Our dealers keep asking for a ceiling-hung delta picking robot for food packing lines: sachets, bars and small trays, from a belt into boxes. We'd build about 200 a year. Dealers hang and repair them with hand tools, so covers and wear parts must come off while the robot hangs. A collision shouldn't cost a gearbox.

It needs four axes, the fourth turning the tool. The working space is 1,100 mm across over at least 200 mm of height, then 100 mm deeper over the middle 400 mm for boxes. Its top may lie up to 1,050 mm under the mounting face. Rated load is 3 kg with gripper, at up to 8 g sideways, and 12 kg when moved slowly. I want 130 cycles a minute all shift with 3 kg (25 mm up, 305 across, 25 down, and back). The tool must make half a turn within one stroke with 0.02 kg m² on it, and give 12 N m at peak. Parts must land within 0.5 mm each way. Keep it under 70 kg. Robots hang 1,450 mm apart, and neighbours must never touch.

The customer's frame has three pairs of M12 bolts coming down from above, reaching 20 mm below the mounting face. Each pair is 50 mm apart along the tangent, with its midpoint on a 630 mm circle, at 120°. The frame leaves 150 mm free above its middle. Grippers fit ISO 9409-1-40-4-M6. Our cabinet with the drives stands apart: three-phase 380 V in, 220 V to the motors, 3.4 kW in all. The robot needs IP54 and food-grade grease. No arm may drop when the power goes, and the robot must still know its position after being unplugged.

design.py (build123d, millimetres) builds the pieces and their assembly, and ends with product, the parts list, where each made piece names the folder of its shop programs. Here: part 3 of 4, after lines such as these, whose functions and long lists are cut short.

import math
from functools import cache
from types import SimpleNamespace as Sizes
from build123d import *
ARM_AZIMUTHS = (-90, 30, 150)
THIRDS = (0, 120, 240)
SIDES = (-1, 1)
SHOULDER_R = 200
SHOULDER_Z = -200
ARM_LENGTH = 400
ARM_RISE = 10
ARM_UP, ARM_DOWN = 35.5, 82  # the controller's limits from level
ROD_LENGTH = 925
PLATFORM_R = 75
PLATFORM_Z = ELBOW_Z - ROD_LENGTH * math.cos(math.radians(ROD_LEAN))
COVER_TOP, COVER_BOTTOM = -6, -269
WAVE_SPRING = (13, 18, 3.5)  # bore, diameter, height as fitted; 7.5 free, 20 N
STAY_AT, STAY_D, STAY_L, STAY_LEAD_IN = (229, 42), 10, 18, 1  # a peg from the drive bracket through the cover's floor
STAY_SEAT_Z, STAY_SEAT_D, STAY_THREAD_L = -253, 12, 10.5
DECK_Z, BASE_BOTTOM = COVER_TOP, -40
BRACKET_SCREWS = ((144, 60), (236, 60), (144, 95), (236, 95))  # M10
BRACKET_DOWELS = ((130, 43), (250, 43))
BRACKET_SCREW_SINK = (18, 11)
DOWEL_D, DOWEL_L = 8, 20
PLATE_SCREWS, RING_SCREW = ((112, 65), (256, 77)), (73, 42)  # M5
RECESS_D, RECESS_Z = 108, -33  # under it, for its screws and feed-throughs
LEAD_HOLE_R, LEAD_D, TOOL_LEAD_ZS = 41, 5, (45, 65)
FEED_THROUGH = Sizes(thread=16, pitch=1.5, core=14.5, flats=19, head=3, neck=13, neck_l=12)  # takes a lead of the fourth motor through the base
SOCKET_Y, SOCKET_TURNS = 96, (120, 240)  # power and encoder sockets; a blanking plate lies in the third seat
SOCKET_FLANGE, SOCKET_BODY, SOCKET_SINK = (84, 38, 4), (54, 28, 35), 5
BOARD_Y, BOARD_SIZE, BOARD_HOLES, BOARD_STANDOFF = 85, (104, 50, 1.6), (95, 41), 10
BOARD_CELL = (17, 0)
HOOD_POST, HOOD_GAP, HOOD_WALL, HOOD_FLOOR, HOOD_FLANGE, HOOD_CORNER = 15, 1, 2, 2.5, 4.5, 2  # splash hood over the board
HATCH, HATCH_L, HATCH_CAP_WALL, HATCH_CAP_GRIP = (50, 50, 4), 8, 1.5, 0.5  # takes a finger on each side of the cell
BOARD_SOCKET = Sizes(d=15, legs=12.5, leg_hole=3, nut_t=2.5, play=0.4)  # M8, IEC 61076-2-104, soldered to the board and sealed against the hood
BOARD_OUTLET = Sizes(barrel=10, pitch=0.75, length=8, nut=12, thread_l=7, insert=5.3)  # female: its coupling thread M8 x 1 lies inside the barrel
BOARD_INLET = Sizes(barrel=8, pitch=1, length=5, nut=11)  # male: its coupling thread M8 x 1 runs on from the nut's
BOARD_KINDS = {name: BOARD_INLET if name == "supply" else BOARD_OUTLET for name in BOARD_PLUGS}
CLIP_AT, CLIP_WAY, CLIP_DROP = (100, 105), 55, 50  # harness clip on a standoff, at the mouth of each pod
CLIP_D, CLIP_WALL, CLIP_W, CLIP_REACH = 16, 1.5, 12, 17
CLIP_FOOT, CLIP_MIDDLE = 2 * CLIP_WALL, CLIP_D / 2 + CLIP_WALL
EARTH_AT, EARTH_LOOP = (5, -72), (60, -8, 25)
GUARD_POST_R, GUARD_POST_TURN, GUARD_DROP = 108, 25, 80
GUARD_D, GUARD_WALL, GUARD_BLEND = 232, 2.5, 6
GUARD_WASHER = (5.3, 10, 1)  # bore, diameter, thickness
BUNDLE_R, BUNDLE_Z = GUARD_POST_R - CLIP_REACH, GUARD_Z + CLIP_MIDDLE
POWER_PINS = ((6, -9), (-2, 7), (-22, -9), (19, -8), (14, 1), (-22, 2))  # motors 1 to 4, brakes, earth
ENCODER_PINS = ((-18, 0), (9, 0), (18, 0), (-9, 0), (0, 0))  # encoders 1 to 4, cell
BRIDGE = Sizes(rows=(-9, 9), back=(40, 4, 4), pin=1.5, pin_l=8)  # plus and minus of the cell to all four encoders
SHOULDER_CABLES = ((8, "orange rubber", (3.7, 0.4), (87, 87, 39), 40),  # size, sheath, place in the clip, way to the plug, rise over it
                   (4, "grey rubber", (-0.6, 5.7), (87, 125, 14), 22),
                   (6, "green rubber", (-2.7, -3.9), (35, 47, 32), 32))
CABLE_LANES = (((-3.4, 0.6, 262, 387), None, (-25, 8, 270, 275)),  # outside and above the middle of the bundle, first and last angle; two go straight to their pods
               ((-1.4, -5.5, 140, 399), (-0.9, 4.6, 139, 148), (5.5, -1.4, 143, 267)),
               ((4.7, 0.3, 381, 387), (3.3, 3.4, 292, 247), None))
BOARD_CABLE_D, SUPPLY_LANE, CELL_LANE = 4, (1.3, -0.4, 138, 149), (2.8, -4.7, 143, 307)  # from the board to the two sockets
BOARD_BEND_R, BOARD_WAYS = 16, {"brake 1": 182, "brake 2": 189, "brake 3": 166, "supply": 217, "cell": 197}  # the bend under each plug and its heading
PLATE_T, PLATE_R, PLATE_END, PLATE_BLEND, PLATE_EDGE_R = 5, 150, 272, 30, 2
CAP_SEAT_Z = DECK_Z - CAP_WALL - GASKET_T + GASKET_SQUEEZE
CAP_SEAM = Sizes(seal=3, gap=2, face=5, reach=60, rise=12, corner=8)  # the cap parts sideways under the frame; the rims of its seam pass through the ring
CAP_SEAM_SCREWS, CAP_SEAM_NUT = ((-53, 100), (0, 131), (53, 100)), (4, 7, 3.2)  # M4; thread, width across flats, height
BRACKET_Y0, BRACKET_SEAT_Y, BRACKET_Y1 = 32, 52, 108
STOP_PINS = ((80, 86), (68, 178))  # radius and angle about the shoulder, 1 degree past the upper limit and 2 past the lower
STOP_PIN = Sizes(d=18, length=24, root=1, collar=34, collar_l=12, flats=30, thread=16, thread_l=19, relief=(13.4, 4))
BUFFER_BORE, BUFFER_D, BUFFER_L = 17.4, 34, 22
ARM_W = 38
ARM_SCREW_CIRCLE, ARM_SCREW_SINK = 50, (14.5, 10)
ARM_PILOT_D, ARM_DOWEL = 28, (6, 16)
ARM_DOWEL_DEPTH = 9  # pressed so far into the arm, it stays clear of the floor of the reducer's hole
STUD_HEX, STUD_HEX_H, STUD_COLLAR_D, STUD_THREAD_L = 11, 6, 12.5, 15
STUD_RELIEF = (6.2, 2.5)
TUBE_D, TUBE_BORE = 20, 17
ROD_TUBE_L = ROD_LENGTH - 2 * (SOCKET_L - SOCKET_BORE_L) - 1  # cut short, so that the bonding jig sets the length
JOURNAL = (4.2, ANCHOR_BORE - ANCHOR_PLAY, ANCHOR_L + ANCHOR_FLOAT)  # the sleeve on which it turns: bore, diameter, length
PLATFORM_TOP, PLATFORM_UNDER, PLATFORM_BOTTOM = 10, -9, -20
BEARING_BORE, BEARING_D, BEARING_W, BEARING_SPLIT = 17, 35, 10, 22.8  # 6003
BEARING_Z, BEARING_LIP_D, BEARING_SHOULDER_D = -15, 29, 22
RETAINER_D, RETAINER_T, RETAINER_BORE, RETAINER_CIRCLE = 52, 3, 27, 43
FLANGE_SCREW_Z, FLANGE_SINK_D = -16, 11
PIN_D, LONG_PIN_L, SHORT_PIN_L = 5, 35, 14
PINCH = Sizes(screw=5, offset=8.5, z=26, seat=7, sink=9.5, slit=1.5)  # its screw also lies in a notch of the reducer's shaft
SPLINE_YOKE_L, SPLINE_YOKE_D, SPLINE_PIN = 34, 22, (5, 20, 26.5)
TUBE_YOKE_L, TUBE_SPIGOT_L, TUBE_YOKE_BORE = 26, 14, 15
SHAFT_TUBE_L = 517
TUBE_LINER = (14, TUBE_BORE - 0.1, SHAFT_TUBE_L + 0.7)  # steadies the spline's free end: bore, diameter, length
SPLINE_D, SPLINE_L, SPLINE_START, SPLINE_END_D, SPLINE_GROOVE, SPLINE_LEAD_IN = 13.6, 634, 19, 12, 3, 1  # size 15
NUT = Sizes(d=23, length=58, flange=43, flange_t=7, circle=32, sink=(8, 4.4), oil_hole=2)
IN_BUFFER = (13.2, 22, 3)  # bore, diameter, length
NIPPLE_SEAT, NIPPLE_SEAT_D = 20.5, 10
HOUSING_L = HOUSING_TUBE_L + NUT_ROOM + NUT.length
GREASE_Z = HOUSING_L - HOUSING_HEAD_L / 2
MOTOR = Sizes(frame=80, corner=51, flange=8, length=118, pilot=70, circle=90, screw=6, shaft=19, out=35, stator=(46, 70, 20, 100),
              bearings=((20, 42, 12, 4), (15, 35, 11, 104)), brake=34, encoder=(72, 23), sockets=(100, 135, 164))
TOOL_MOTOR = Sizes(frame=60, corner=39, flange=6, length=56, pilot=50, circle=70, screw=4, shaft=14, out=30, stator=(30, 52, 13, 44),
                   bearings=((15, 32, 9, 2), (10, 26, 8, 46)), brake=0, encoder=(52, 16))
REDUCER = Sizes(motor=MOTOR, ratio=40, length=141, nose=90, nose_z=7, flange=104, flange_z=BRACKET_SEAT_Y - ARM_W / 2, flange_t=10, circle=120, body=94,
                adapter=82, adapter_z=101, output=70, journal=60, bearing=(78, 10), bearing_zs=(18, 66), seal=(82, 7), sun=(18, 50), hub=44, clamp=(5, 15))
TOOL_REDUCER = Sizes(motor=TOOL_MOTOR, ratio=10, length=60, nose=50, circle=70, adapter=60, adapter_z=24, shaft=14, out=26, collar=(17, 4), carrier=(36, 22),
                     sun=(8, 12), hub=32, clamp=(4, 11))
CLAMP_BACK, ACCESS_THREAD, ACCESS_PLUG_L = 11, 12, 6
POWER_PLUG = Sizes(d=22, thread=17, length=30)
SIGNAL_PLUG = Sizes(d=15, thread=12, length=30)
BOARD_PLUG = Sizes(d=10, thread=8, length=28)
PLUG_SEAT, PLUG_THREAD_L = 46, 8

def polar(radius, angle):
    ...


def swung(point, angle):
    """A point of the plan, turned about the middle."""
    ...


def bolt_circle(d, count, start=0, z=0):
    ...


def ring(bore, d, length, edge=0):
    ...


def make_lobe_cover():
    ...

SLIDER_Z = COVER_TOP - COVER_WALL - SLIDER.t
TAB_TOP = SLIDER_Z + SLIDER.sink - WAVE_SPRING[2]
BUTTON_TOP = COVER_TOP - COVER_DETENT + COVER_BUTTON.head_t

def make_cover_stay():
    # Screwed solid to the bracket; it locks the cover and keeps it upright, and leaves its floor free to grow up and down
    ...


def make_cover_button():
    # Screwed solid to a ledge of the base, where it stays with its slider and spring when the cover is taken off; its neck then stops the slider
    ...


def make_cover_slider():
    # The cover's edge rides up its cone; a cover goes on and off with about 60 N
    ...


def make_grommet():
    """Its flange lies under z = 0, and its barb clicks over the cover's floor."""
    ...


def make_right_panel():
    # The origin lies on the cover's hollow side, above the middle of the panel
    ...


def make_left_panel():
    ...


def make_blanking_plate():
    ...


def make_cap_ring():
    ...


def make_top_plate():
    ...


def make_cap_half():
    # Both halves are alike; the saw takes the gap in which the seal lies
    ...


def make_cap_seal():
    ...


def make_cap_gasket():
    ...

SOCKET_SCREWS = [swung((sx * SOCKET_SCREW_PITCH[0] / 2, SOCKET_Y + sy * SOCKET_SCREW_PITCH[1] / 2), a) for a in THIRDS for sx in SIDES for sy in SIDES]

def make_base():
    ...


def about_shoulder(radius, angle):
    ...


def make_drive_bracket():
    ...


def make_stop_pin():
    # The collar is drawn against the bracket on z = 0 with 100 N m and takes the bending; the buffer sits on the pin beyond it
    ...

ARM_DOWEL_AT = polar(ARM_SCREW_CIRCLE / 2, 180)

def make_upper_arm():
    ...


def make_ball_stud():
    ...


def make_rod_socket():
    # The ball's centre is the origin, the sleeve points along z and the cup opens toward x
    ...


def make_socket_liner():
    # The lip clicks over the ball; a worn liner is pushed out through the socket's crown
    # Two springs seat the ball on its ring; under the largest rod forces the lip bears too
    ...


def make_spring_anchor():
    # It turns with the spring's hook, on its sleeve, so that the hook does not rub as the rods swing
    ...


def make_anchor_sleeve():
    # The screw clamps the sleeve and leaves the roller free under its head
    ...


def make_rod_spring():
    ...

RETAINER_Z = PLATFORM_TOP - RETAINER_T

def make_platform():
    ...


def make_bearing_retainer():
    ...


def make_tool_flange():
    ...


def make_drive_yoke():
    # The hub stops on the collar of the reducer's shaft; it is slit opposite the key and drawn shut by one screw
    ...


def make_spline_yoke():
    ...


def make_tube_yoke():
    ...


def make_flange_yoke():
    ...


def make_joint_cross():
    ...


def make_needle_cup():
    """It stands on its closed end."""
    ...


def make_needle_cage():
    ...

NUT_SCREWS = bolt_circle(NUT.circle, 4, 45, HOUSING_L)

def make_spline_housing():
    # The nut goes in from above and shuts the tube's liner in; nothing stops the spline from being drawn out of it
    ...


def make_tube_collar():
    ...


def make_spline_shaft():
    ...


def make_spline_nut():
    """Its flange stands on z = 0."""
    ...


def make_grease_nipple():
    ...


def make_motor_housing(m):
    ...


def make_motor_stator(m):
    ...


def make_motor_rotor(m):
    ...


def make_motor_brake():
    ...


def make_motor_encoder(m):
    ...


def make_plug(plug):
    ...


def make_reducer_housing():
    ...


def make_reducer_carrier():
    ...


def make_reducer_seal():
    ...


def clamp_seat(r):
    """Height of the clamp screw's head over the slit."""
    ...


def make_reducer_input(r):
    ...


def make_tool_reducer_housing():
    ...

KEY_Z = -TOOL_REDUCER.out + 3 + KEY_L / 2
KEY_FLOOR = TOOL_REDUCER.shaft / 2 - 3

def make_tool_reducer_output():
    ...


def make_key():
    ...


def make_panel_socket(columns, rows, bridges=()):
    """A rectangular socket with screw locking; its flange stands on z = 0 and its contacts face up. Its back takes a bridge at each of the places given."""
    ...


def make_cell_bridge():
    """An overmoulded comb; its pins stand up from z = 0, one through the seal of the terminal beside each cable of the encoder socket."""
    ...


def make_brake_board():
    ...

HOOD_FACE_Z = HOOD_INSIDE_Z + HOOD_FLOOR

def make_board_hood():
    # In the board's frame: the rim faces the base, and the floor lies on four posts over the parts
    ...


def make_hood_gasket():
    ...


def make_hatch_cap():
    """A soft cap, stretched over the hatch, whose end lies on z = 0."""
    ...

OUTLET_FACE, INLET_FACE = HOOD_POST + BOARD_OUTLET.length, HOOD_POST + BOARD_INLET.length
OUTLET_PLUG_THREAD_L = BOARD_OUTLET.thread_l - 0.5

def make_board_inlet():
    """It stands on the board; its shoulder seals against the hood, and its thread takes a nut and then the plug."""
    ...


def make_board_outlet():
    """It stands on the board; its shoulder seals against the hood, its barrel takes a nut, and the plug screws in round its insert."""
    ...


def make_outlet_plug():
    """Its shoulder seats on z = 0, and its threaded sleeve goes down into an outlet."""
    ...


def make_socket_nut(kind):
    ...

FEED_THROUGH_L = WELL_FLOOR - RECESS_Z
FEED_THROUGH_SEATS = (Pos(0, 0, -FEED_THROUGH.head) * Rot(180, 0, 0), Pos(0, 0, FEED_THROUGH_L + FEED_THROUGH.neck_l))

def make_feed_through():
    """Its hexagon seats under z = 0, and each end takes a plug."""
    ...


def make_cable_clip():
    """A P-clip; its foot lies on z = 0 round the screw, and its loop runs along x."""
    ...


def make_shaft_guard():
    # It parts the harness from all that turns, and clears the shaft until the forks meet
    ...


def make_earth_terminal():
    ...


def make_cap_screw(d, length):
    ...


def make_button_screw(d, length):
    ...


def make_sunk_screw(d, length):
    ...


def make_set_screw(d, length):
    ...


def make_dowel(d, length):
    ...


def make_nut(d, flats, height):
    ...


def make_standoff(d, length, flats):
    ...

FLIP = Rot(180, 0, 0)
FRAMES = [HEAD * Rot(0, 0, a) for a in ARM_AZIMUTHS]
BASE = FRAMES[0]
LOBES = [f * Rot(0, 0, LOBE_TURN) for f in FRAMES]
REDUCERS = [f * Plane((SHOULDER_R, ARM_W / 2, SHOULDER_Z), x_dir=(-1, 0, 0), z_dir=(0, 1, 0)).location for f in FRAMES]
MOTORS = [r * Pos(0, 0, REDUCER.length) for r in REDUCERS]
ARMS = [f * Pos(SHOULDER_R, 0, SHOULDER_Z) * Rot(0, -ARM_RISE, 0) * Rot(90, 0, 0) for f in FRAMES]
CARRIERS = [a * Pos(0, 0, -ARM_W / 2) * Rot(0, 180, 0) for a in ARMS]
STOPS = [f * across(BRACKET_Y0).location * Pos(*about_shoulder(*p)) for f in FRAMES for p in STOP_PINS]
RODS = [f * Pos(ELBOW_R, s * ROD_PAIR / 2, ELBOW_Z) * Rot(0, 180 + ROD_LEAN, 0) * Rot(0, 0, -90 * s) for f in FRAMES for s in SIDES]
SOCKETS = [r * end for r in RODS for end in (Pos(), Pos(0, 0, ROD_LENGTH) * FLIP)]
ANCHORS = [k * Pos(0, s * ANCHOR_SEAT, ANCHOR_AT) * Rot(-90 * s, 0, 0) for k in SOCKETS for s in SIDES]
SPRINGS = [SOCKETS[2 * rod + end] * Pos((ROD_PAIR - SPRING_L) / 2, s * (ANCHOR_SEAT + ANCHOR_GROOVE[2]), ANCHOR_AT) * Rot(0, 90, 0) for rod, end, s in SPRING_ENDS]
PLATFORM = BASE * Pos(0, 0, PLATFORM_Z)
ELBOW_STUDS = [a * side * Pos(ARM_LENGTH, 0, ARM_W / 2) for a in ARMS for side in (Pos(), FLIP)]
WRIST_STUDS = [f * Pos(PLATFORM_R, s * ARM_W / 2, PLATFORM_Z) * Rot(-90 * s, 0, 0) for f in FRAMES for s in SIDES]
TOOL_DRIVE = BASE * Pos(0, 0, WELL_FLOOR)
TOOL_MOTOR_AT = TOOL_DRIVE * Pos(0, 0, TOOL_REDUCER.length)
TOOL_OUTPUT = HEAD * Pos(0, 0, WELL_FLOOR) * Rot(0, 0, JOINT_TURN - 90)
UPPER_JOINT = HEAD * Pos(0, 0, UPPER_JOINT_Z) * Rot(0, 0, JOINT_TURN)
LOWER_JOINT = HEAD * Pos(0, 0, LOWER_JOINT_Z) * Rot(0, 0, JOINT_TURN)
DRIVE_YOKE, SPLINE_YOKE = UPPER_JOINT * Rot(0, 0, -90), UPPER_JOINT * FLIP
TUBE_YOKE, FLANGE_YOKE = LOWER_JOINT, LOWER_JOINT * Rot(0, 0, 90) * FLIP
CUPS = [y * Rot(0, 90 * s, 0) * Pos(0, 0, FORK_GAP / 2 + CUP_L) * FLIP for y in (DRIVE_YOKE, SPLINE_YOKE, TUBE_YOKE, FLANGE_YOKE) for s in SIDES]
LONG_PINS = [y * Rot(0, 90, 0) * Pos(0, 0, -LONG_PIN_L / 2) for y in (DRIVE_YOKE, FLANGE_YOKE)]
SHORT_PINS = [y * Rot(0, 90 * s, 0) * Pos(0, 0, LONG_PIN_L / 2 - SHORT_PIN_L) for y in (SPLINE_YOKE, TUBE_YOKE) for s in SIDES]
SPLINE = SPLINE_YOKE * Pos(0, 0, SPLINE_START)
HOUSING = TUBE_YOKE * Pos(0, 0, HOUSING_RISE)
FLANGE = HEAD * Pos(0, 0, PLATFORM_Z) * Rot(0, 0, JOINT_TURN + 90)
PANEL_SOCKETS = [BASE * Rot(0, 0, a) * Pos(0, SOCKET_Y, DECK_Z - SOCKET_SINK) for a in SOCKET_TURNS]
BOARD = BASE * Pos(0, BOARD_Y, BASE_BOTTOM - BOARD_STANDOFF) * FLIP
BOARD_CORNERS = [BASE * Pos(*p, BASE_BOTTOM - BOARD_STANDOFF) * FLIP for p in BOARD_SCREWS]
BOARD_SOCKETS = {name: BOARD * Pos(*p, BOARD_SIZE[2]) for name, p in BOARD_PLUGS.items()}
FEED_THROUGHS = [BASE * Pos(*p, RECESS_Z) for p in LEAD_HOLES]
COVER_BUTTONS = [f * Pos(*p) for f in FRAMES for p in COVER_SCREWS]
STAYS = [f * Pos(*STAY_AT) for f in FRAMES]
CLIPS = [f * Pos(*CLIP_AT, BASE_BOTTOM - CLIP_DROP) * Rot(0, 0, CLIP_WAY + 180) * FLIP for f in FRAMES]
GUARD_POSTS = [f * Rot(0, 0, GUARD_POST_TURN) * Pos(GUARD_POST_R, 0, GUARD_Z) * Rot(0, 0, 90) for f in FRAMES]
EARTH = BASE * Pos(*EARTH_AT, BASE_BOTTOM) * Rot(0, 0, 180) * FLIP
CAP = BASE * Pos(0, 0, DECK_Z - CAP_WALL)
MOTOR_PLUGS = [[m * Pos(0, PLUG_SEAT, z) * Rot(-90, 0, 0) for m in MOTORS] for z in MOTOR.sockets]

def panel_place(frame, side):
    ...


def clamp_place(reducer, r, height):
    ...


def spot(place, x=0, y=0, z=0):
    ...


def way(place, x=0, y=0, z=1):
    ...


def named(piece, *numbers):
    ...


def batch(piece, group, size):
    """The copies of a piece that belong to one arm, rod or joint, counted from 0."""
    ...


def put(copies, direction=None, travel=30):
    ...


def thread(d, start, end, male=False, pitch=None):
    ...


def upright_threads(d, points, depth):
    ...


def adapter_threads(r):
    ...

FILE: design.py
def clamp_thread(r):
    return [thread(r.clamp[0], (r.clamp[1], -0.75, r.length - CLAMP_BACK), (r.clamp[1], -r.hub / 3, r.length - CLAMP_BACK))]


def stub_thread(plug, z):
    return [thread(plug.thread, (0, PLUG_SEAT, z), (0, PLUG_SEAT + PLUG_THREAD_L, z), True, 1)]


def plug_thread(plug):
    return [thread(plug.thread, (0, 0, 0), (0, 0, PLUG_THREAD_L + 2), pitch=1)]


def outlet_threads():
    o = BOARD_OUTLET
    return [thread(o.barrel, (0, 0, HOOD_POST), (0, 0, OUTLET_FACE), True, o.pitch), thread(BOARD_PLUG.thread, (0, 0, OUTLET_FACE), (0, 0, OUTLET_FACE - o.thread_l), pitch=1)]


def outlet_plug_thread():
    return [thread(BOARD_PLUG.thread, (0, 0, 0), (0, 0, -OUTLET_PLUG_THREAD_L), True, 1)]


def socket_nut_thread(kind):
    return [thread(kind.barrel, (0, 0, 0), (0, 0, BOARD_SOCKET.nut_t), pitch=kind.pitch)]


def feed_through_threads():
    return [thread(FEED_THROUGH.thread, (0, 0, 0), (0, 0, FEED_THROUGH_L), True, FEED_THROUGH.pitch),
            *[thread(SIGNAL_PLUG.thread, spot(s), spot(s, z=PLUG_THREAD_L), True, 1) for s in FEED_THROUGH_SEATS]]


def made(name, material, finish, **more):
    return {name: {"folder": name.lower().replace(" ", "_"), "material": material, "finish": finish, **more}}


def bought(name, sold_as, material=None, finish=None, grams=None, **more):
    return {name: {"bought": sold_as, **{k: v for k, v in (("material", material), ("finish", finish), ("grams", grams)) if v}, **more}}


def shoulder_angles(x, y, drop):
    """The shoulders' moves that take the flange to x, y and so far under its present height."""
    move = {}
    for k, azimuth in enumerate(ARM_AZIMUTHS):
        out, aside = swung((x, y), -azimuth)
        dx, dz = out + PLATFORM_R - SHOULDER_R, SHOULDER_Z - PLATFORM_Z + drop
        reach = math.hypot(dx, dz)
        fold = math.acos((ARM_LENGTH ** 2 + reach ** 2 + aside ** 2 - ROD_LENGTH ** 2) / (2 * ARM_LENGTH * reach))
        move[f"shoulder {k + 1}"] = round(math.degrees(math.atan2(dz, dx) - fold) + ARM_RISE, 1)
    return move


def ring_run(lane):
    """Points of a cable that runs round the guard; on its brim the clips hold it in the bundle."""
    outside, above, first, last = lane
    steps, sense = math.ceil(abs(last - first) / 30), math.copysign(1, last - first)
    angles = [first + (last - first) * k / steps for k in range(steps + 1)]
    return [["head", spot(BASE, *polar(BUNDLE_R + outside, a), BUNDLE_Z + above), way(BASE, *polar(1, a + sense * 90), 0)] for a in angles]


def along(points, direction):
    return [["head", p, direction] for p in points]


def shoulder_cable(k, kind, source, lane):
    """From a socket or the board, round the guard, through a clip and the cover's window, down into a motor's plug."""
    d, finish, (across_clip, up_clip), fan, rise = SHOULDER_CABLES[kind]
    clip = CLIPS[k] * Pos(0, CLIP_REACH + across_clip, CLIP_MIDDLE + up_clip)
    top = MOTOR_PLUGS[kind][k] * Pos(0, 0, POWER_PLUG.length)
    return {"d": d, "finish": finish, "through": [
        *source, *(ring_run(lane) if lane else []), *along([spot(clip, -s * CLIP_W / 2) for s in SIDES], way(clip, -1, 0, 0)),
        ["head", spot(top, *fan), way(top, -0.6, -0.8, 0)], ["head", spot(top, 0.6 * rise, 0.8 * rise, rise), way(top, -0.6, -0.8, 0)], ["head", spot(top), DOWN]]}


def hub_cable(source, end, finish, lane):
    return {"d": BOARD_CABLE_D, "finish": finish, "through": [*source, *ring_run(lane), ["head", end, UP]]}


def plug_end(seat_at, plug):
    return spot(seat_at, z=plug.length)


def tool_leads(k, z, end, finish):
    """A lead of the fourth motor, plugged onto its feed-through, and the cable from under that to its socket."""
    side, (under, over) = SIDES[k], (plug_end(FEED_THROUGHS[k] * s, SIGNAL_PLUG) for s in FEED_THROUGH_SEATS)
    beside = [*end[:2], under[2]]
    low = (Vector(under) + Vector(beside)) / 2 - Vector(0, 0, math.dist(under, beside) / 2)
    return [{"d": LEAD_D, "finish": finish, "through": way_points} for way_points in (
        [["head", spot(TOOL_MOTOR_AT, side * (TOOL_MOTOR.frame / 2 if z < TOOL_MOTOR.length else TOOL_MOTOR.encoder[0] / 2), 0, z), way(BASE, side, 0, -0.9)],
         *along((spot(TOOL_MOTOR_AT, side * LEAD_HOLE_R, 0, z - 32), over), DOWN)],
        [["head", under, DOWN], ["head", [round(v, 4) for v in low], [round(end[0] - under[0], 4), round(end[1] - under[1], 4), 0]], *along((beside, end), UP)])]


def contact(socket, pin):
    return spot(PANEL_SOCKETS[socket], *pin, -SOCKET_BODY[2])


def board_plug(name):
    """The start of a cable that hangs from one of the board's plugs, clear of the cell's hatch."""
    end = plug_end(BOARD_SOCKETS[name] * Pos(0, 0, HOOD_POST + BOARD_KINDS[name].length), BOARD_PLUG)
    centre = Pos(*end) * Rot(0, 0, ARM_AZIMUTHS[0] + BOARD_WAYS[name]) * Pos(BOARD_BEND_R, 0)
    return [["head", spot(centre * Rot(0, -a, 0), -BOARD_BEND_R), way(centre * Rot(0, -a, 0), z=-1)] for a in (0, 45, 90)]


def harness():
    sources = ([along([contact(0, p)], DOWN) for p in POWER_PINS[:3]], [board_plug(f"brake {n}") for n in (1, 2, 3)], [along([contact(1, p)], DOWN) for p in ENCODER_PINS[:3]])
    earth = contact(0, POWER_PINS[5])
    return [*[shoulder_cable(k, kind, sources[kind][k], CABLE_LANES[kind][k]) for kind in range(3) for k in range(3)],
            *tool_leads(0, TOOL_LEAD_ZS[0], contact(0, POWER_PINS[3]), "orange rubber"), *tool_leads(1, TOOL_LEAD_ZS[1], contact(1, ENCODER_PINS[3]), "green rubber"),
            hub_cable(board_plug("supply"), contact(0, POWER_PINS[4]), "grey rubber", SUPPLY_LANE),
            hub_cable(board_plug("cell"), contact(1, ENCODER_PINS[4]), "red rubber", CELL_LANE),
            {"d": 3, "finish": "#9acd32 rubber", "through": [["head", spot(EARTH, 17, 0, 2.6), way(EARTH, 1, 0, 0)], ["head", spot(EARTH, *EARTH_LOOP), way(EARTH, 1, 0, 0)], ["head", earth, UP]]}]


UP, DOWN = [0, 0, 1], [0, 0, -1]
ALUMINIUM, HARD_ALUMINIUM, CAST_ALUMINIUM = "aluminium 6061-T6", "aluminium 7075-T6", "aluminium A356"
WHITE, BLACK, CLEAR = "#ececee paint", "#1c1c1e anodised aluminium", "#c4c6c9 anodised aluminium"
SERVO = "AC servo motor 80 frame, 1 kW, 220 V, 5.8 A, 3.18 N m, 3000 rpm, with 24 V 10 W spring brake, thermal protector and multi-turn absolute encoder"
GEARBOX = "planetary reducer 90 class, high torque, two stages, 40 to 1, 230 N m rated, 345 N m accelerating, 690 N m in an emergency stop, flange output, 3 arcmin"
TOOL_SERVO = "AC servo motor 60 frame, 200 W, 220 V, 1.6 A, 0.64 N m, 3000 rpm, with thermal protector and multi-turn absolute encoder"
TOOL_GEARBOX = "planetary reducer 60 class, 10 to 1, 15 N m, keyed shaft 14 with a notch for a pinch screw"
ENCODER_PLUG = "keyed plug M12 A, 8 poles, shielded, 30 V 2 A"
NEEDLE_BEARING = "closed needle bearing BK0509, 5 x 9 x 9"

if __name__ == "__main__":
    bracket, cover, arm, stud, socket, liner, anchor, spring = (make_drive_bracket(), make_lobe_cover(), make_upper_arm(), make_ball_stud(), make_rod_socket(),
                                                                make_socket_liner(), make_spring_anchor(), make_rod_spring())
    left_panel, right_panel, cross, stop_pin, clip, sleeve = make_left_panel(), make_right_panel(), make_joint_cross(), make_stop_pin(), make_cable_clip(), make_anchor_sleeve()
    reducer_housing, carrier, reducer_input = make_reducer_housing(), make_reducer_carrier(), make_reducer_input(REDUCER)
    output_bearing, output_seal = ring(REDUCER.journal, *REDUCER.bearing), make_reducer_seal()
    motor_housing, stator, rotor, brake, encoder = make_motor_housing(MOTOR), make_motor_stator(MOTOR), make_motor_rotor(MOTOR), make_motor_brake(), make_motor_encoder(MOTOR)
    front_bearing, rear_bearing = (ring(*b[:3]) for b in MOTOR.bearings)
    power_plug, signal_plug = map(make_plug, (POWER_PLUG, SIGNAL_PLUG))
    board_outlet, outlet_nut, outlet_plug, feed_through, bridge = make_board_outlet(), make_socket_nut(BOARD_OUTLET), make_outlet_plug(), make_feed_through(), make_cell_bridge()
    stay, grommet, cover_button, slider, wave_spring = make_cover_stay(), make_grommet(), make_cover_button(), make_cover_slider(), ring(*WAVE_SPRING)
    rod_tube, buffer, cup, cage = ring(TUBE_BORE, TUBE_D, ROD_TUBE_L), ring(BUFFER_BORE, BUFFER_D, BUFFER_L), make_needle_cup(), make_needle_cage()
    inner_ring, outer_ring = ring(BEARING_BORE, BEARING_SPLIT, BEARING_W, 0.3), ring(BEARING_SPLIT + 0.4, BEARING_D, BEARING_W, 0.3)
    cap_screw, button_screw, sunk_screw, set_screw, dowel, standoff = map(cache, (make_cap_screw, make_button_screw, make_sunk_screw, make_set_screw, make_dowel, make_standoff))
    brake_outlets = [BOARD_SOCKETS[f"brake {n}"] for n in (1, 2, 3)]
    cap_half, seam_nut = make_cap_half(), make_nut(*CAP_SEAM_NUT)
    bearing_places = [PLATFORM * Pos(0, 0, BEARING_Z + k * BEARING_W) for k in (0, 1)]

    assembly = Compound(children=[
        BASE * make_base(),  # Base-1
        *[f * bracket for f in FRAMES],  # Drive bracket
        *[f * Pos(*p, BASE_BOTTOM - DOWEL_L / 2) * dowel(DOWEL_D, DOWEL_L) for f in FRAMES for p in BRACKET_DOWELS],  # Bracket dowel
        *[f * Pos(*p, DECK_Z - BRACKET_SCREW_SINK[1]) * cap_screw(10, 40) for f in FRAMES for p in BRACKET_SCREWS],  # Bracket screw
        *[s * stop_pin for s in STOPS],  # Stop pin
        *[s * Pos(0, 0, STOP_PIN.collar_l + STOP_PIN.root) * buffer for s in STOPS],  # Stop buffer
        *[r * reducer_housing for r in REDUCERS],  # Reducer housing
        *[c * carrier for c in CARRIERS],  # Reducer carrier
        *[r * reducer_input for r in REDUCERS],  # Reducer sun shaft
        *[r * Pos(0, 0, z) * output_bearing for r in REDUCERS for z in REDUCER.bearing_zs],  # Reducer bearing
        *[r * Pos(0, 0, REDUCER.nose_z) * output_seal for r in REDUCERS],  # Reducer seal
        *[r * Pos(*p) * cap_screw(8, 25) for r in REDUCERS for p in bolt_circle(REDUCER.circle, 4, 45, REDUCER.flange_z + REDUCER.flange_t)],  # Reducer screw
        *[clamp_place(r, REDUCER, clamp_seat(REDUCER)) * cap_screw(5, 16) for r in REDUCERS],  # Hub screw
        *[clamp_place(r, s, s.adapter / 2) * set_screw(ACCESS_THREAD, ACCESS_PLUG_L) for r, s in [*[(r, REDUCER) for r in REDUCERS], (TOOL_DRIVE, TOOL_REDUCER)]],  # Access plug
        *[m * motor_housing for m in MOTORS],  # Motor housing
        *[m * stator for m in MOTORS],  # Motor stator
        *[m * rotor for m in MOTORS],  # Motor rotor
        *[m * Pos(0, 0, MOTOR.bearings[0][3]) * front_bearing for m in MOTORS],  # Motor front bearing
        *[m * Pos(0, 0, MOTOR.bearings[1][3]) * rear_bearing for m in MOTORS],  # Motor rear bearing
        *[m * Pos(0, 0, MOTOR.length) * brake for m in MOTORS],  # Motor brake
        *[m * Pos(0, 0, MOTOR.length + MOTOR.brake) * encoder for m in MOTORS],  # Motor encoder
        *[m * Pos(*p) * cap_screw(6, 20) for m in MOTORS for p in bolt_circle(MOTOR.circle, 4, 45, MOTOR.flange)],  # Motor screw
        *[p * power_plug for p in MOTOR_PLUGS[0]],  # Power plug
        *[p * signal_plug for p in MOTOR_PLUGS[1]],  # Brake plug
        *[p * signal_plug for p in MOTOR_PLUGS[2]],  # Encoder plug
        *[a * arm for a in ARMS],  # Upper arm
        *[a * Pos(*ARM_DOWEL_AT, ARM_DOWEL_DEPTH - ARM_W / 2 - ARM_DOWEL[1]) * dowel(*ARM_DOWEL) for a in ARMS],  # Arm dowel
        *[a * Pos(*p) * cap_screw(8, 40) for a in ARMS for p in bolt_circle(ARM_SCREW_CIRCLE, 6, 30, ARM_W / 2 - ARM_SCREW_SINK[1])],  # Arm screw
        *[p * stud for p in ELBOW_STUDS + WRIST_STUDS],  # Ball stud
        *[r * Pos(0, 0, (ROD_LENGTH - ROD_TUBE_L) / 2) * rod_tube for r in RODS],  # Rod tube
        *[k * socket for k in SOCKETS],  # Rod socket
        *[k * Rot(0, 90, 0) * liner for k in SOCKETS],  # Socket liner
        *[a * anchor for a in ANCHORS],  # Spring anchor
        *[a * sleeve for a in ANCHORS],  # Anchor sleeve
        *[a * Pos(0, 0, JOURNAL[2]) * button_screw(4, 20) for a in ANCHORS],  # Anchor screw
        *[p * spring for p in SPRINGS],  # Rod spring
        PLATFORM * make_platform(),  # Platform-1
        *[p * outer_ring for p in bearing_places],  # Flange bearing outer ring
        *[p * inner_ring for p in bearing_places],  # Flange bearing inner ring
        PLATFORM * Pos(0, 0, RETAINER_Z) * make_bearing_retainer(),  # Bearing retainer-1
        *[PLATFORM * Pos(*p) * sunk_screw(3, 10) for p in bolt_circle(RETAINER_CIRCLE, 3, 60, PLATFORM_TOP)],  # Retainer screw
        FLANGE * make_tool_flange(),  # Tool flange-1
        FLANGE * Pos(0, 0, FLANGE_SCREW_Z) * FLIP * cap_screw(6, 35),  # Flange screw-1
        TOOL_DRIVE * make_tool_reducer_housing(),  # Tool reducer housing-1
        TOOL_OUTPUT * make_tool_reducer_output(),  # Tool reducer output-1
        TOOL_DRIVE * make_reducer_input(TOOL_REDUCER),  # Tool reducer sun shaft-1
        clamp_place(TOOL_DRIVE, TOOL_REDUCER, clamp_seat(TOOL_REDUCER)) * cap_screw(4, 12),  # Tool hub screw-1
        *[BASE * Pos(*p) * FLIP * cap_screw(5, 25) for p in bolt_circle(TOOL_REDUCER.circle, 4, 45, RECESS_Z)],  # Tool reducer screw
        TOOL_MOTOR_AT * make_motor_housing(TOOL_MOTOR),  # Tool motor housing-1
        TOOL_MOTOR_AT * make_motor_stator(TOOL_MOTOR),  # Tool motor stator-1
        TOOL_MOTOR_AT * make_motor_rotor(TOOL_MOTOR),  # Tool motor rotor-1
        TOOL_MOTOR_AT * Pos(0, 0, TOOL_MOTOR.bearings[0][3]) * ring(*TOOL_MOTOR.bearings[0][:3]),  # Tool motor front bearing-1
        TOOL_MOTOR_AT * Pos(0, 0, TOOL_MOTOR.bearings[1][3]) * ring(*TOOL_MOTOR.bearings[1][:3]),  # Tool motor rear bearing-1
        TOOL_MOTOR_AT * Pos(0, 0, TOOL_MOTOR.length) * make_motor_encoder(TOOL_MOTOR),  # Tool motor encoder-1
        *[TOOL_MOTOR_AT * Pos(*p) * cap_screw(4, 16) for p in bolt_circle(TOOL_MOTOR.circle, 4, 45, TOOL_MOTOR.flange)],  # Tool motor screw
        TOOL_OUTPUT * Pos(0, KEY_FLOOR, KEY_Z) * make_key(),  # Drive key-1
        DRIVE_YOKE * make_drive_yoke(),  # Drive yoke-1
        DRIVE_YOKE * Pos(PINCH.seat, -PINCH.offset, PINCH.z) * Rot(0, 90, 0) * cap_screw(PINCH.screw, 20),  # Pinch screw-1
        SPLINE_YOKE * make_spline_yoke(),  # Spline yoke-1
        TUBE_YOKE * make_tube_yoke(),  # Tube yoke-1
        FLANGE_YOKE * make_flange_yoke(),  # Flange yoke-1
        *[p * cup for p in CUPS],  # Needle cup
        *[p * cage for p in CUPS],  # Needle cage
        *[p * cross for p in (UPPER_JOINT, LOWER_JOINT)],  # Joint cross
        *[p * dowel(PIN_D, LONG_PIN_L) for p in LONG_PINS],  # Long cross pin
        *[p * dowel(PIN_D, SHORT_PIN_L) for p in SHORT_PINS],  # Short cross pin
        SPLINE * make_spline_shaft(),  # Spline shaft-1
        SPLINE_YOKE * Pos(-SPLINE_PIN[1] / 2, 0, SPLINE_PIN[2]) * Rot(0, 90, 0) * dowel(*SPLINE_PIN[:2]),  # Spline pin-1
        SPLINE_YOKE * Pos(0, 0, SPLINE_YOKE_L) * ring(*IN_BUFFER),  # Closing buffer-1
        HOUSING * make_spline_housing(),  # Spline housing-1
        HOUSING * Pos(0, 0, HOUSING_L) * make_spline_nut(),  # Spline nut-1
        *[HOUSING * Pos(*p) * Pos(0, 0, NUT.flange_t - NUT.sink[1]) * cap_screw(4, 12) for p in NUT_SCREWS],  # Nut screw
        HOUSING * Pos(NIPPLE_SEAT, 0, GREASE_Z) * Rot(0, 90, 0) * make_grease_nipple(),  # Grease nipple-1
        TUBE_YOKE * Pos(0, 0, TUBE_YOKE_L + TUBE_SPIGOT_L) * ring(TUBE_BORE, TUBE_D, SHAFT_TUBE_L),  # Shaft tube-1
        TUBE_YOKE * Pos(0, 0, TUBE_YOKE_L + TUBE_SPIGOT_L) * ring(*TUBE_LINER),  # Tube liner-1
        TUBE_YOKE * Pos(0, 0, TUBE_YOKE_L) * make_tube_collar(),  # Tube collar-1
        PANEL_SOCKETS[0] * make_panel_socket(4, 4),  # Power socket-1
        PANEL_SOCKETS[1] * make_panel_socket(7, 6, BRIDGE.rows),  # Encoder socket-1
        *[PANEL_SOCKETS[1] * Pos(0, y, -SOCKET_BODY[2]) * bridge for y in BRIDGE.rows],  # Cell bridge
        BASE * Pos(0, SOCKET_Y, DECK_Z - SOCKET_SINK) * make_blanking_plate(),  # Blanking plate-1
        *[BASE * Pos(*p, DECK_Z - SOCKET_SINK + SOCKET_FLANGE[2]) * button_screw(4, 12) for p in SOCKET_SCREWS],  # Socket screw
        *[p * Pos(0, 0, -BOARD_STANDOFF) * standoff(3, BOARD_STANDOFF, 5.5) for p in BOARD_CORNERS],  # Board standoff
        BOARD * make_brake_board(),  # Brake board-1
        *[p * Pos(0, 0, BOARD_SIZE[2]) * standoff(3, HOOD_POST, 5.5) for p in BOARD_CORNERS],  # Hood post
        BOARD * Pos(0, 0, -BOARD_STANDOFF) * make_hood_gasket(),  # Hood gasket-1
        BOARD * make_board_hood(),  # Board hood-1
        *[p * Pos(0, 0, HOOD_FACE_Z) * cap_screw(3, 6) for p in BOARD_CORNERS],  # Hood screw
        *[p * board_outlet for p in brake_outlets],  # Brake outlet
        BOARD_SOCKETS["cell"] * board_outlet,  # Cell outlet-1
        BOARD_SOCKETS["supply"] * make_board_inlet(),  # Supply inlet-1
        *[p * Pos(0, 0, HOOD_POST + HOOD_FLOOR) * outlet_nut for p in (*brake_outlets, BOARD_SOCKETS["cell"])],  # Outlet nut
        BOARD_SOCKETS["supply"] * Pos(0, 0, HOOD_POST + HOOD_FLOOR) * make_socket_nut(BOARD_INLET),  # Inlet nut-1
        *[p * Pos(0, 0, OUTLET_FACE) * outlet_plug for p in brake_outlets],  # Outlet plug
        BOARD_SOCKETS["cell"] * Pos(0, 0, OUTLET_FACE) * outlet_plug,  # Cell plug-1
        BOARD_SOCKETS["supply"] * Pos(0, 0, INLET_FACE) * make_plug(BOARD_PLUG),  # Supply plug-1
        BOARD * Pos(*BOARD_CELL, HOOD_FACE_Z + HATCH_L) * make_hatch_cap(),  # Hatch cap-1
        FEED_THROUGHS[0] * feed_through,  # Power feed-through-1
        FEED_THROUGHS[1] * feed_through,  # Encoder feed-through-1
        *[FEED_THROUGHS[0] * s * signal_plug for s in FEED_THROUGH_SEATS],  # Tool power plug
        *[FEED_THROUGHS[1] * s * signal_plug for s in FEED_THROUGH_SEATS],  # Tool encoder plug
        *[f * Pos(*CLIP_AT, BASE_BOTTOM) * FLIP * standoff(5, CLIP_DROP, 8) for f in FRAMES],  # Clip standoff
        *[p * Pos(0, 0, CLIP_FOOT + GUARD_DROP) * FLIP * standoff(5, GUARD_DROP, 8) for p in GUARD_POSTS],  # Guard post
        *[c * clip for c in CLIPS + GUARD_POSTS],  # Cable clip
        BASE * make_shaft_guard(),  # Shaft guard-1
        *[p * Pos(0, 0, -GUARD_WALL) * FLIP * ring(*GUARD_WASHER) for p in GUARD_POSTS],  # Guard washer
        *[p * Pos(0, 0, -GUARD_WALL - GUARD_WASHER[2]) * FLIP * cap_screw(5, 12) for p in GUARD_POSTS],  # Guard screw
        *[p * cap_screw(5, 10) for p in (*[c * Pos(0, 0, CLIP_FOOT) for c in CLIPS], EARTH * Pos(0, 0, 1.6))],  # Harness screw
        EARTH * Pos(0, 0, 1) * ring(5.3, 10, 0.6),  # Earth washer-1
        EARTH * make_earth_terminal(),  # Earth terminal-1
        *[p * cover for p in LOBES],  # Lobe cover
        *[panel_place(f, 1) * right_panel for f in FRAMES],  # Right panel
        *[panel_place(f, -1) * left_panel for f in FRAMES],  # Left panel
        *[p * Pos(0, 0, TAB_TOP) * wave_spring for p in COVER_BUTTONS],  # Slider spring
        *[p * Pos(0, 0, SLIDER_Z) * slider for p in COVER_BUTTONS],  # Cover slider
        *[p * Pos(0, 0, BUTTON_TOP) * FLIP * cover_button for p in COVER_BUTTONS],  # Cover button
        *[p * Pos(0, 0, BUTTON_TOP) * sunk_screw(4, 16) for p in COVER_BUTTONS],  # Cover screw
        *[p * Pos(0, 0, COVER_BOTTOM) * grommet for p in STAYS],  # Stay grommet

        *[p * Pos(0, 0, STAY_SEAT_Z - STAY_L) * stay for p in STAYS],  # Cover stay
        *[p * Pos(0, 0, STAY_SEAT_Z - STAY_L) * FLIP * sunk_screw(4, 25) for p in STAYS],  # Stay screw
        BASE * Pos(0, 0, CAP_SEAT_Z) * make_cap_gasket(),  # Cap gasket-1
        *[CAP * Rot(0, 0, a) * cap_half for a in (0, 180)],  # Cap half
        CAP * make_cap_seal(),  # Cap seal-1
        *[CAP * Pos(x, -CAP_SEAM.face, z) * Rot(90, 0, 0) * button_screw(4, 16) for x, z in CAP_SEAM_SCREWS],  # Seam screw
        *[CAP * Pos(x, CAP_SEAM.face, z) * Rot(-90, 0, 0) * seam_nut for x, z in CAP_SEAM_SCREWS],  # Seam nut
        BASE * Pos(0, 0, DECK_Z) * make_cap_ring(),  # Cap ring-1
        *[f * Pos(*RING_SCREW, DECK_Z + PLATE_T) * sunk_screw(5, 16) for f in FRAMES],  # Ring screw
        BASE * Pos(0, 0, DECK_Z) * make_top_plate(),  # Top plate-1
        *[f * Pos(*p, DECK_Z + PLATE_T) * sunk_screw(5, 16) for f in FRAMES for p in PLATE_SCREWS],  # Plate screw
    ])

    pieces = {
        **made("Base", CAST_ALUMINIUM, "#222224 paint"),
        **made("Drive bracket", CAST_ALUMINIUM, "aluminium",
               threads=[thread(STOP_PIN.thread, (x, BRACKET_Y0, z), (x, BRACKET_SEAT_Y, z)) for x, z in (about_shoulder(*p) for p in STOP_PINS)]),
        **made("Stop pin", "alloy steel 42CrMo4", "blackened steel", threads=[thread(STOP_PIN.thread, (0, 0, -STOP_PIN.thread_l), (0, 0, -STOP_PIN.relief[1]), True)]),
        **made("Upper arm", ALUMINIUM, BLACK),
        **made("Ball stud", "stainless steel 420", "stainless steel", threads=[thread(8, (0, 0, -STUD_THREAD_L), (0, 0, -STUD_RELIEF[1]), True)]),
        **made("Rod socket", ALUMINIUM, BLACK),
        **made("Socket liner", "acetal (POM)", "white plastic"),
        **made("Spring anchor", "acetal (POM)", "#e8c49a plastic"),
        **made("Anchor sleeve", "stainless steel 303", "stainless steel"),
        **made("Rod spring", "stainless steel 304", "stainless steel"),
        **made("Platform", ALUMINIUM, CLEAR, threads=[thread(8, (*swung((PLATFORM_R, -ARM_W / 2), a), 0), (*swung((PLATFORM_R, ARM_W / 2), a), 0)) for a in THIRDS]),
        **made("Bearing retainer", ALUMINIUM, CLEAR),
        **made("Tool flange", "steel C45", "blackened steel"),
        **made("Drive yoke", HARD_ALUMINIUM, CLEAR),
        **made("Spline yoke", HARD_ALUMINIUM, CLEAR),
        **made("Tube yoke", HARD_ALUMINIUM, CLEAR),
        **made("Flange yoke", HARD_ALUMINIUM, CLEAR),
        **made("Joint cross", "stainless steel 303", "stainless steel"),
        **made("Spline housing", ALUMINIUM, BLACK),
        **made("Tube collar", ALUMINIUM, BLACK),
        **made("Lobe cover", "PA6", WHITE),
        **made("Right panel", "ABS", "#f7820a plastic"),
        **made("Left panel", "ABS", "#f7820a plastic"),
        **made("Top plate", "aluminium 5052-H32", WHITE),
        **made("Cap ring", "aluminium 5052-H32", WHITE),
        **made("Blanking plate", "aluminium 5052-H32", WHITE),
        **made("Cap half", "ABS", "#ececee plastic"),
        **made("Cap seal", "foam", "black rubber"),
        **made("Cap gasket", "foam", "black rubber"),
        **made("Cover stay", ALUMINIUM, CLEAR),
        **made("Cover button", ALUMINIUM, CLEAR),
        **made("Cover slider", "acetal (POM)", "white plastic"),
        **made("Shaft guard", "ABS", "#d8d9dc plastic"),
        **made("Board hood", "PA12", "white plastic"),
        **made("Hood gasket", "foam", "black rubber"),
        **made("Brake board", "FR4", "green plastic"),
        **bought("Reducer housing", GEARBOX, "steel", "grey paint", 2900, threads=adapter_threads(REDUCER)),
        **bought("Reducer carrier", GEARBOX, "steel", "steel", 2000, threads=upright_threads(8, bolt_circle(ARM_SCREW_CIRCLE, 6, 30), 15)),
        **bought("Reducer sun shaft", GEARBOX, "steel", "steel", 420, threads=clamp_thread(REDUCER)),
        **bought("Reducer bearing", GEARBOX, "steel", "steel", 150),
        **bought("Reducer seal", GEARBOX, "rubber NBR", "black rubber", 20),
        **bought("Motor housing", SERVO, "aluminium", "black paint", 900, threads=stub_thread(POWER_PLUG, MOTOR.sockets[0])),
        **bought("Motor stator", SERVO, "steel", "copper", 1100),
        **bought("Motor rotor", SERVO, "steel", "steel", 800),
        **bought("Motor front bearing", SERVO, "steel", "steel", 70),
        **bought("Motor rear bearing", SERVO, "steel", "steel", 45),
        **bought("Motor brake", SERVO, "steel", "black paint", 450, threads=stub_thread(SIGNAL_PLUG, MOTOR.sockets[1] - MOTOR.length)),
        **bought("Motor encoder", SERVO, "aluminium", "dark grey plastic", 110, threads=stub_thread(SIGNAL_PLUG, MOTOR.sockets[2] - MOTOR.length - MOTOR.brake)),
        **bought("Tool reducer housing", TOOL_GEARBOX, "steel", "aluminium", 720, threads=adapter_threads(TOOL_REDUCER) + upright_threads(5, bolt_circle(TOOL_REDUCER.circle, 4, 45), 14)),
        **bought("Tool reducer output", TOOL_GEARBOX, "steel", "steel", 200),
        **bought("Tool reducer sun shaft", TOOL_GEARBOX, "steel", "steel", 130, threads=clamp_thread(TOOL_REDUCER)),
        **bought("Tool motor housing", TOOL_SERVO, "aluminium", "black paint", 290),
        **bought("Tool motor stator", TOOL_SERVO, "steel", "copper", 270),
        **bought("Tool motor rotor", TOOL_SERVO, "steel", "steel", 190),
        **bought("Tool motor front bearing", TOOL_SERVO, "steel", "steel", 30),
        **bought("Tool motor rear bearing", TOOL_SERVO, "steel", "steel", 19),
        **bought("Tool motor encoder", TOOL_SERVO, "aluminium", "dark grey plastic", 60),
        **bought("Spline shaft", f"ball spline shaft size 15, hardened and ground, {SPLINE_D} x {SPLINE_L} with ends machined", "steel", "steel", 695),
        **bought("Spline nut", "long sealed ball spline flange nut size 15, 23 x 65, with retained balls, 48 N m dynamic and 86 N m static", "steel", "steel", 160),
        **bought("Tube liner", f"polyethylene tube 17 x 14, slit along its length, cut to {TUBE_LINER[2]}", "HDPE", "white plastic", 35),
        **bought("Closing buffer", "buffer ring of microcellular polyurethane 22 x 13.2 x 3", "polyurethane foam", "#d9c9a0 rubber", 1),
        **bought("Grease nipple", "cone-head greaser M6, straight", "zinc steel", "zinc steel", 3.1, threads=[thread(6, (0, 0, -5.5), (0, 0, 0), True)]),
        **bought("Rod tube", f"carbon fibre tube 20 x 17, cut to {ROD_TUBE_L}", "carbon fibre", "#1a1a1a plastic", 115),
        **bought("Shaft tube", f"carbon fibre tube 20 x 17, cut to {SHAFT_TUBE_L}", "carbon fibre", "#1a1a1a plastic", 70),
        **bought("Needle cup", NEEDLE_BEARING, "case-hardened sheet steel", "bright steel", 1.16),
        **bought("Needle cage", NEEDLE_BEARING, "bearing steel 100Cr6 needles in a steel cage", "bright steel", 0.95),
        **bought("Long cross pin", "hardened dowel pin 5 m6 x 35, steel, ISO 8734", "hardened steel", "bright steel", 5.4),
        **bought("Short cross pin", "hardened dowel pin 5 m6 x 14, steel, ISO 8734", "hardened steel", "bright steel", 2.1),
        **bought("Spline pin", "hardened dowel pin 5 m6 x 20, steel, ISO 8734", "hardened steel", "bright steel", 3),
        **bought("Stop buffer", "polyurethane buffer sleeve 34 x 22 for an 18 mm pin, 90 Shore A", "polyurethane rubber", "black rubber", 18),
        **bought("Slider spring", "crest-to-crest wave spring 18 x 13 of 0.2 strip, 7.5 free, 20 N at 3.5, 1.3 solid", "stainless spring steel 301", "stainless steel", 1),
        **bought("Stay grommet", "push-in rubber grommet for a 16 mm hole, 16 x 10, 3 to 5 mm panel", "rubber EPDM", "grey rubber", 1.3),
        **bought("Drive key", "shaft key 5 x 5 x 16 with round ends", "steel C45", "steel", 3),
        **bought("Access plug", "screw plug M12 x 6 with hexagon socket", "steel", "zinc steel", 4, threads=[thread(ACCESS_THREAD, (0, 0, 0), (0, 0, -ACCESS_PLUG_L), True)]),
        **bought("Power plug", "keyed motor plug M17, 4 poles, 630 V 20 A", "PA6", "black plastic", 28, threads=plug_thread(POWER_PLUG)),
        **bought("Brake plug", "keyed plug M12 A, 3 poles, 250 V 4 A", "PA6", "black plastic", 14, threads=plug_thread(SIGNAL_PLUG)),
        **bought("Encoder plug", ENCODER_PLUG, "PA6", "black plastic", 14, threads=plug_thread(SIGNAL_PLUG)),
        **bought("Tool encoder plug", ENCODER_PLUG, "PA6", "black plastic", 14, threads=plug_thread(SIGNAL_PLUG)),
        **bought("Tool power plug", "keyed motor plug M12 S, 3 poles and earth, 630 V 12 A", "PA6", "black plastic", 14, threads=plug_thread(SIGNAL_PLUG)),
        **bought("Power feed-through", "sealed feed-through M12 S in M16 x 1.5, 3 poles and earth, 630 V 12 A", "brass", "nickel", 28, threads=feed_through_threads()),
        **bought("Encoder feed-through", "sealed feed-through M12 A in M16 x 1.5, 8 poles, shielded, 30 V 2 A", "brass", "nickel", 28, threads=feed_through_threads()),
        **bought("Brake outlet", "sealed board socket M8 A, 3 poles, female, barrel M10 x 0.75, 60 V 3 A", "brass", "nickel", 9, threads=outlet_threads()),
        **bought("Cell outlet", "sealed board socket M8 A, 4 poles, female, barrel M10 x 0.75, 30 V 3 A", "brass", "nickel", 9, threads=outlet_threads()),
        **bought("Supply inlet", "sealed board socket M8 A, 4 poles, male, 30 V 3 A", "brass", "nickel", 9,
                 threads=[thread(BOARD_INLET.barrel, (0, 0, HOOD_POST), (0, 0, INLET_FACE + PLUG_THREAD_L), True, BOARD_INLET.pitch)]),
        **bought("Outlet nut", "thin brass nut M10 x 0.75, 12 across flats", "brass", "nickel", 1, threads=socket_nut_thread(BOARD_OUTLET)),
        **bought("Inlet nut", "thin brass nut M8 x 1, 11 across flats", "brass", "nickel", 1.1, threads=socket_nut_thread(BOARD_INLET)),
        **bought("Outlet plug", "keyed plug M8 A, 3 poles, male, 60 V 3 A", "PA6", "black plastic", 5, threads=outlet_plug_thread()),
        **bought("Cell plug", "keyed plug M8 A, 4 poles, male, 30 V 3 A", "PA6", "black plastic", 5, threads=outlet_plug_thread()),
        **bought("Supply plug", "keyed plug M8 A, 4 poles, female, 30 V 3 A", "PA6", "black plastic", 5, threads=plug_thread(BOARD_PLUG)),
        **bought("Power socket", "rectangular panel socket, 16 poles and earth, 500 V 20 A, with sealed wire exits", "PA6", "dark grey plastic", 130),
        **bought("Encoder socket", "rectangular panel socket, 42 poles, shielded, 250 V 10 A, with sealed wire exits and sealed terminals for plug-in bridges", "PA6", "dark grey plastic", 120),
        **bought("Cell bridge", "sealed plug-in bridge, overmoulded, 5 poles, 9 pitch, 10 A", "copper", "red plastic", 2),
        **bought("Board standoff", "brass spacer M3 x 10 with stud", "brass", "brass", 2,
                 threads=[thread(3, (0, 0, 0), (0, 0, -6), True), thread(3, (0, 0, BOARD_STANDOFF), (0, 0, BOARD_STANDOFF - 6))]),
        **bought("Hood post", "brass spacer M3 x 15 with stud", "brass", "brass", 3.3, threads=[thread(3, (0, 0, 0), (0, 0, -6), True), thread(3, (0, 0, HOOD_POST), (0, 0, HOOD_POST - 6))]),
        **bought("Hatch cap", "soft end cap over 50 x 50, 7 deep", "silicone", "clear", 7),
        **bought("Clip standoff", "brass spacer M5 x 50 with stud", "brass", "brass", 22,
                 threads=[thread(5, (0, 0, 0), (0, 0, -8), True), thread(5, (0, 0, CLIP_DROP), (0, 0, CLIP_DROP - 10))]),
        **bought("Guard post", "aluminium spacer M5 x 80 with stud", "aluminium", "aluminium", 12,
                 threads=[thread(5, (0, 0, 0), (0, 0, -8), True), thread(5, (0, 0, GUARD_DROP), (0, 0, GUARD_DROP - 10))]),
        **bought("Cable clip", "nylon harness loop 16 mm for M5", "PA6", "black plastic", 2),
        **bought("Earth washer", "toothed lock washer DIN 6798 A 5.3", "spring steel", "zinc steel", 0.3),
        **bought("Earth terminal", "earth lug M5, 1.5 to 2.5 mm2", "copper", "tin-plated copper", 1),
        **bought("Seam nut", "stainless hexagon nut M4, 7 across flats", "stainless steel", "stainless steel", 0.8, threads=[thread(4, (0, 0, 0), (0, 0, CAP_SEAM_NUT[2]))]),
        **{name: {"bought": standard} for name, standard in {
            "Flange bearing outer ring": "BEARING 6003", "Flange bearing inner ring": "BEARING 6003", "Bracket dowel": "ISO2338 8x20", "Arm dowel": "ISO2338 6x16",
            "Bracket screw": "ISO4762 M10x40", "Reducer screw": "ISO4762 M8x25", "Hub screw": "ISO4762 M5x16", "Motor screw": "ISO4762 M6x20", "Arm screw": "ISO4762 M8x40",
            "Anchor screw": "ISO7380 M4x20", "Retainer screw": "ISO10642 M3x10", "Flange screw": "ISO4762 M6x35", "Tool hub screw": "ISO4762 M4x12", "Tool reducer screw": "ISO4762 M5x25",
            "Tool motor screw": "ISO4762 M4x16", "Pinch screw": "ISO4762 M5x20", "Guard screw": "ISO4762 M5x12", "Guard washer": "ISO7089 M5", "Nut screw": "ISO4762 M4x12",
            "Socket screw": "ISO7380 M4x12", "Hood screw": "ISO4762 M3x6", "Harness screw": "ISO4762 M5x10", "Cover screw": "ISO10642 M4x16", "Stay screw": "ISO10642 M4x25",
            "Plate screw": "ISO10642 M5x16", "Ring screw": "ISO10642 M5x16", "Seam screw": "ISO7380 M4x16"}.items()},
    }
    pieces["Anchor screw"]["finish"] = "stainless steel"
    pieces["Upper arm"]["threads"] = upright_threads(8, [(ARM_LENGTH, 0, ARM_W / 2)], -ARM_W)

    def needle_bearings(yoke):
        return batch("Needle cup", yoke, 2) + batch("Needle cage", yoke, 2)

    bodies = {
        "head": ["Base-1"],
        "platform": ["Platform-1", "Bearing retainer-1", *named("Retainer screw", 1, 2, 3), *named("Flange bearing outer ring", 1, 2), *batch("Ball stud", 1, 6)],
        "flange": ["Tool flange-1", "Flange screw-1", "Flange yoke-1", *named("Flange bearing inner ring", 1, 2), *needle_bearings(3)],
        "tool rotor": ["Tool motor rotor-1", "Tool reducer sun shaft-1", "Tool hub screw-1"],
        "tool drive": ["Tool reducer output-1", "Drive key-1", "Drive yoke-1", "Pinch screw-1", *needle_bearings(0)],
        "upper cross": ["Joint cross-1", "Long cross pin-1", *batch("Short cross pin", 0, 2)],
        "spline": ["Spline yoke-1", "Spline shaft-1", "Spline pin-1", "Closing buffer-1", *needle_bearings(1)],
        "shaft tube": ["Shaft tube-1", "Tube liner-1", "Spline housing-1", "Spline nut-1", *batch("Nut screw", 0, 4), "Grease nipple-1", "Tube collar-1", "Tube yoke-1", *needle_bearings(2)],
        "lower cross": ["Joint cross-2", "Long cross pin-2", *batch("Short cross pin", 1, 2)],
    }
    # The ball studs, the stop pins, the covers' screws and all screws of the drives and the moving links go in with medium thread locker.
    # The needle cups are packed with food-grade grease; they run on their hardened pins with 0.01 of play and shut the pins in.
    # The liners and the anchors' sleeves get a film of the same grease. The anchors turn on their sleeves, but are listed with their rods
    # The arm's m6 dowel is pressed into the bare arm; the arm's screws draw it into the reducer's H7 hole, where it is drawn line to line
    # The bearings' seats are H7 and k5, drawn line to line
    board_sockets = [*named("Brake outlet", 1, 2, 3), "Supply inlet-1", "Cell outlet-1"]
    joins = [["Tool reducer sun shaft-1", "Tool motor rotor-1", "clamp"], ["Drive key-1", "Tool reducer output-1", "press"], ["Spline pin-1", "Spline yoke-1", "press"],
             ["Drive yoke-1", "Tool reducer output-1", "clamp"], ["Closing buffer-1", "Spline shaft-1", "press"], ["Hatch cap-1", "Board hood-1", "press"], ["Hood gasket-1", "Board hood-1", "glue"], ["Cap seal-1", "Cap half-1", "glue"],
             *[[copy, "Encoder socket-1", "press"] for copy in named("Cell bridge", 1, 2)],
             *[[copy, "Brake board-1", "solder"] for copy in board_sockets], ["Spline housing-1", "Shaft tube-1", "glue"], *[["Tube collar-1", copy, "glue"] for copy in ("Shaft tube-1", "Tube yoke-1")],
             *[[f"{kind} yoke-1", copy, "press"] for k, kind in enumerate(("Drive", "Spline", "Tube", "Flange")) for copy in batch("Needle cup", k, 2)],
             *[[f"Joint cross-{k + 1}", pin, "press"] for k in (0, 1) for pin in (f"Long cross pin-{k + 1}", *batch("Short cross pin", k, 2))]]
    joints, couples, drives, loops = [], [], [], []
    order = [put("Base-1"), put(batch("Bracket dowel", 0, 6), DOWN)]

    for k, (frame, reducer, motor) in enumerate(zip(FRAMES, REDUCERS, MOTORS)):
        n, outward, inward = k + 1, way(reducer), way(reducer, z=-1)
        bodies[f"arm {n}"] = [f"Upper arm-{n}", f"Reducer carrier-{n}", f"Arm dowel-{n}", *batch("Arm screw", k, 6), *batch("Ball stud", k, 2)]
        bodies[f"rotor {n}"] = [f"Motor rotor-{n}", f"Reducer sun shaft-{n}", f"Hub screw-{n}"]
        joins += [[f"Reducer sun shaft-{n}", f"Motor rotor-{n}", "clamp"], [f"Arm dowel-{n}", f"Upper arm-{n}", "press"],
                  *[[pin, "Base-1", "press"] for pin in batch("Bracket dowel", k, 2)],
                  *[[pin, pad, "press"] for pin, pad in zip(batch("Stop pin", k, 2), batch("Stop buffer", k, 2))],
                  [f"Right panel-{n}", f"Lobe cover-{n}", "glue"], [f"Left panel-{n % 3 + 1}", f"Lobe cover-{n}", "glue"]]
        # One arm has its whole range while the other two stand halfway down; the controller keeps the three together inside the workspace
        joints += [{"name": f"shoulder {n}", "type": "hinge", "on": "head", "moves": f"arm {n}", "at": spot(reducer), "axis": outward, "range": [ARM_RISE - ARM_UP, ARM_RISE + ARM_DOWN],
                    "after": {f"shoulder {m}": 35 for m in (1, 2, 3) if m != n}},
                   {"name": f"motor {n}", "type": "hinge", "on": "head", "moves": f"rotor {n}", "at": spot(motor), "axis": outward}]
        couples.append({"follows": f"motor {n}", "drive": f"shoulder {n}", "ratio": REDUCER.ratio, "between": [f"Reducer sun shaft-{n}", f"Reducer carrier-{n}"], "unit": True})
        # 3.18 N m rated at 3000 rpm, through 40 to 1 at 95%; the drive limits the motor's 9.55 N m peak to 8.95, which the reducer bears when accelerating
        drives.append({"joint": f"shoulder {n}", "by": [f"Motor stator-{n}", f"Motor rotor-{n}"], "rated": 120, "peak": 340, "speed": 450, "brake": True})
        order += [
            {"group": f"bracket {n}", "steps": [put(f"Drive bracket-{n}"), put(batch("Stop pin", k, 2), inward), put(batch("Stop buffer", k, 2), inward, 40)]},
            put(f"@bracket {n}", DOWN), put(batch("Bracket screw", k, 4), UP, 60),
            {"group": f"drive {n}", "steps": [
                put([f"Reducer {part}-{n}" for part in ("housing", "carrier", "sun shaft", "seal")] + batch("Reducer bearing", k, 2)),
                put([f"Motor {part}-{n}" for part in ("housing", "stator", "rotor", "front bearing", "rear bearing", "brake", "encoder")], outward, 50),
                put(batch("Motor screw", k, 4), outward, 200), put(f"Hub screw-{n}", UP, 60), put(f"Access plug-{n}", UP)]},
            put(f"@drive {n}", outward, 120), put(batch("Reducer screw", k, 4), outward, 300),
            {"group": f"arm {n}", "steps": [put(f"Upper arm-{n}"), put(f"Arm dowel-{n}", outward), put(f"Ball stud-{2 * k + 1}", inward), put(f"Ball stud-{2 * k + 2}", outward)]},
            put(f"@arm {n}", inward, 40), put(batch("Arm screw", k, 6), inward, 60)]

    def cardan(k, outer_yoke, side):
        """The steps that build one universal joint on the end of its shaft."""
        return [put(f"Joint cross-{k + 1}", side), *[put(f"Short cross pin-{i + 1}", way(SHORT_PINS[i])) for i in (2 * k, 2 * k + 1)], put(outer_yoke, side), put(f"Long cross pin-{k + 1}", way(LONG_PINS[k]), 40),
                *[put([f"Needle cup-{i + 1}", f"Needle cage-{i + 1}"], way(CUPS[i], z=-1), 15) for i in range(4 * k, 4 * k + 4)]]

    order += [
        {"group": "upper shaft", "steps": [
            put("Spline shaft-1"), put("Closing buffer-1", UP), put("Spline yoke-1", UP), put("Spline pin-1", way(SPLINE_YOKE, 1, 0, 0)), *cardan(0, "Drive yoke-1", UP)]},
        {"group": "tool drive", "steps": [
            put(["Tool reducer housing-1", "Tool reducer output-1", "Tool reducer sun shaft-1"]), put("Drive key-1", way(TOOL_OUTPUT, 0, 1, 0)),
            put([f"Tool motor {part}-1" for part in ("housing", "stator", "rotor", "front bearing", "rear bearing", "encoder")], UP, 50),
            put(batch("Tool motor screw", 0, 4), UP, 90), put("Tool hub screw-1", way(TOOL_DRIVE, 0, 1, 0), 50), put("Access plug-4", way(TOOL_DRIVE, 0, 1, 0)),
            put("@upper shaft", DOWN, 40), put("Pinch screw-1", way(DRIVE_YOKE, 1, 0, 0))]},
        put("@tool drive", UP, SPLINE_L + 100), put(batch("Tool reducer screw", 0, 4), DOWN, 50),
        put(["Power socket-1", "Encoder socket-1", "Blanking plate-1"], UP, 60), put(batch("Socket screw", 0, 12), UP), put(named("Cell bridge", 1, 2), DOWN),
        put(["Power feed-through-1", "Encoder feed-through-1"], DOWN, 45), put(["Tool power plug-2", "Tool encoder plug-2"], UP),
        {"group": "board", "steps": [put("Brake board-1"), put(board_sockets, DOWN)]},
        put(batch("Board standoff", 0, 4) + batch("Clip standoff", 0, 3), DOWN), put("@board", DOWN), put(["Earth terminal-1", *batch("Cable clip", 0, 3)], DOWN),
        put("Earth washer-1", DOWN), put(batch("Hood post", 0, 4) + batch("Harness screw", 0, 4), DOWN),
        {"group": "hood", "steps": [put("Board hood-1"), put("Hood gasket-1", UP)]},
        put("@hood", DOWN, 45), put([*batch("Hood screw", 0, 4), *batch("Outlet nut", 0, 4), "Inlet nut-1"], DOWN), put("Hatch cap-1", DOWN),
        put([*named("Outlet plug", 1, 2, 3), "Supply plug-1", "Cell plug-1", "Tool power plug-1", "Tool encoder plug-1"], DOWN),
        put([f"{kind} plug-{n}" for kind in ("Power", "Brake", "Encoder") for n in (1, 2, 3)], UP),
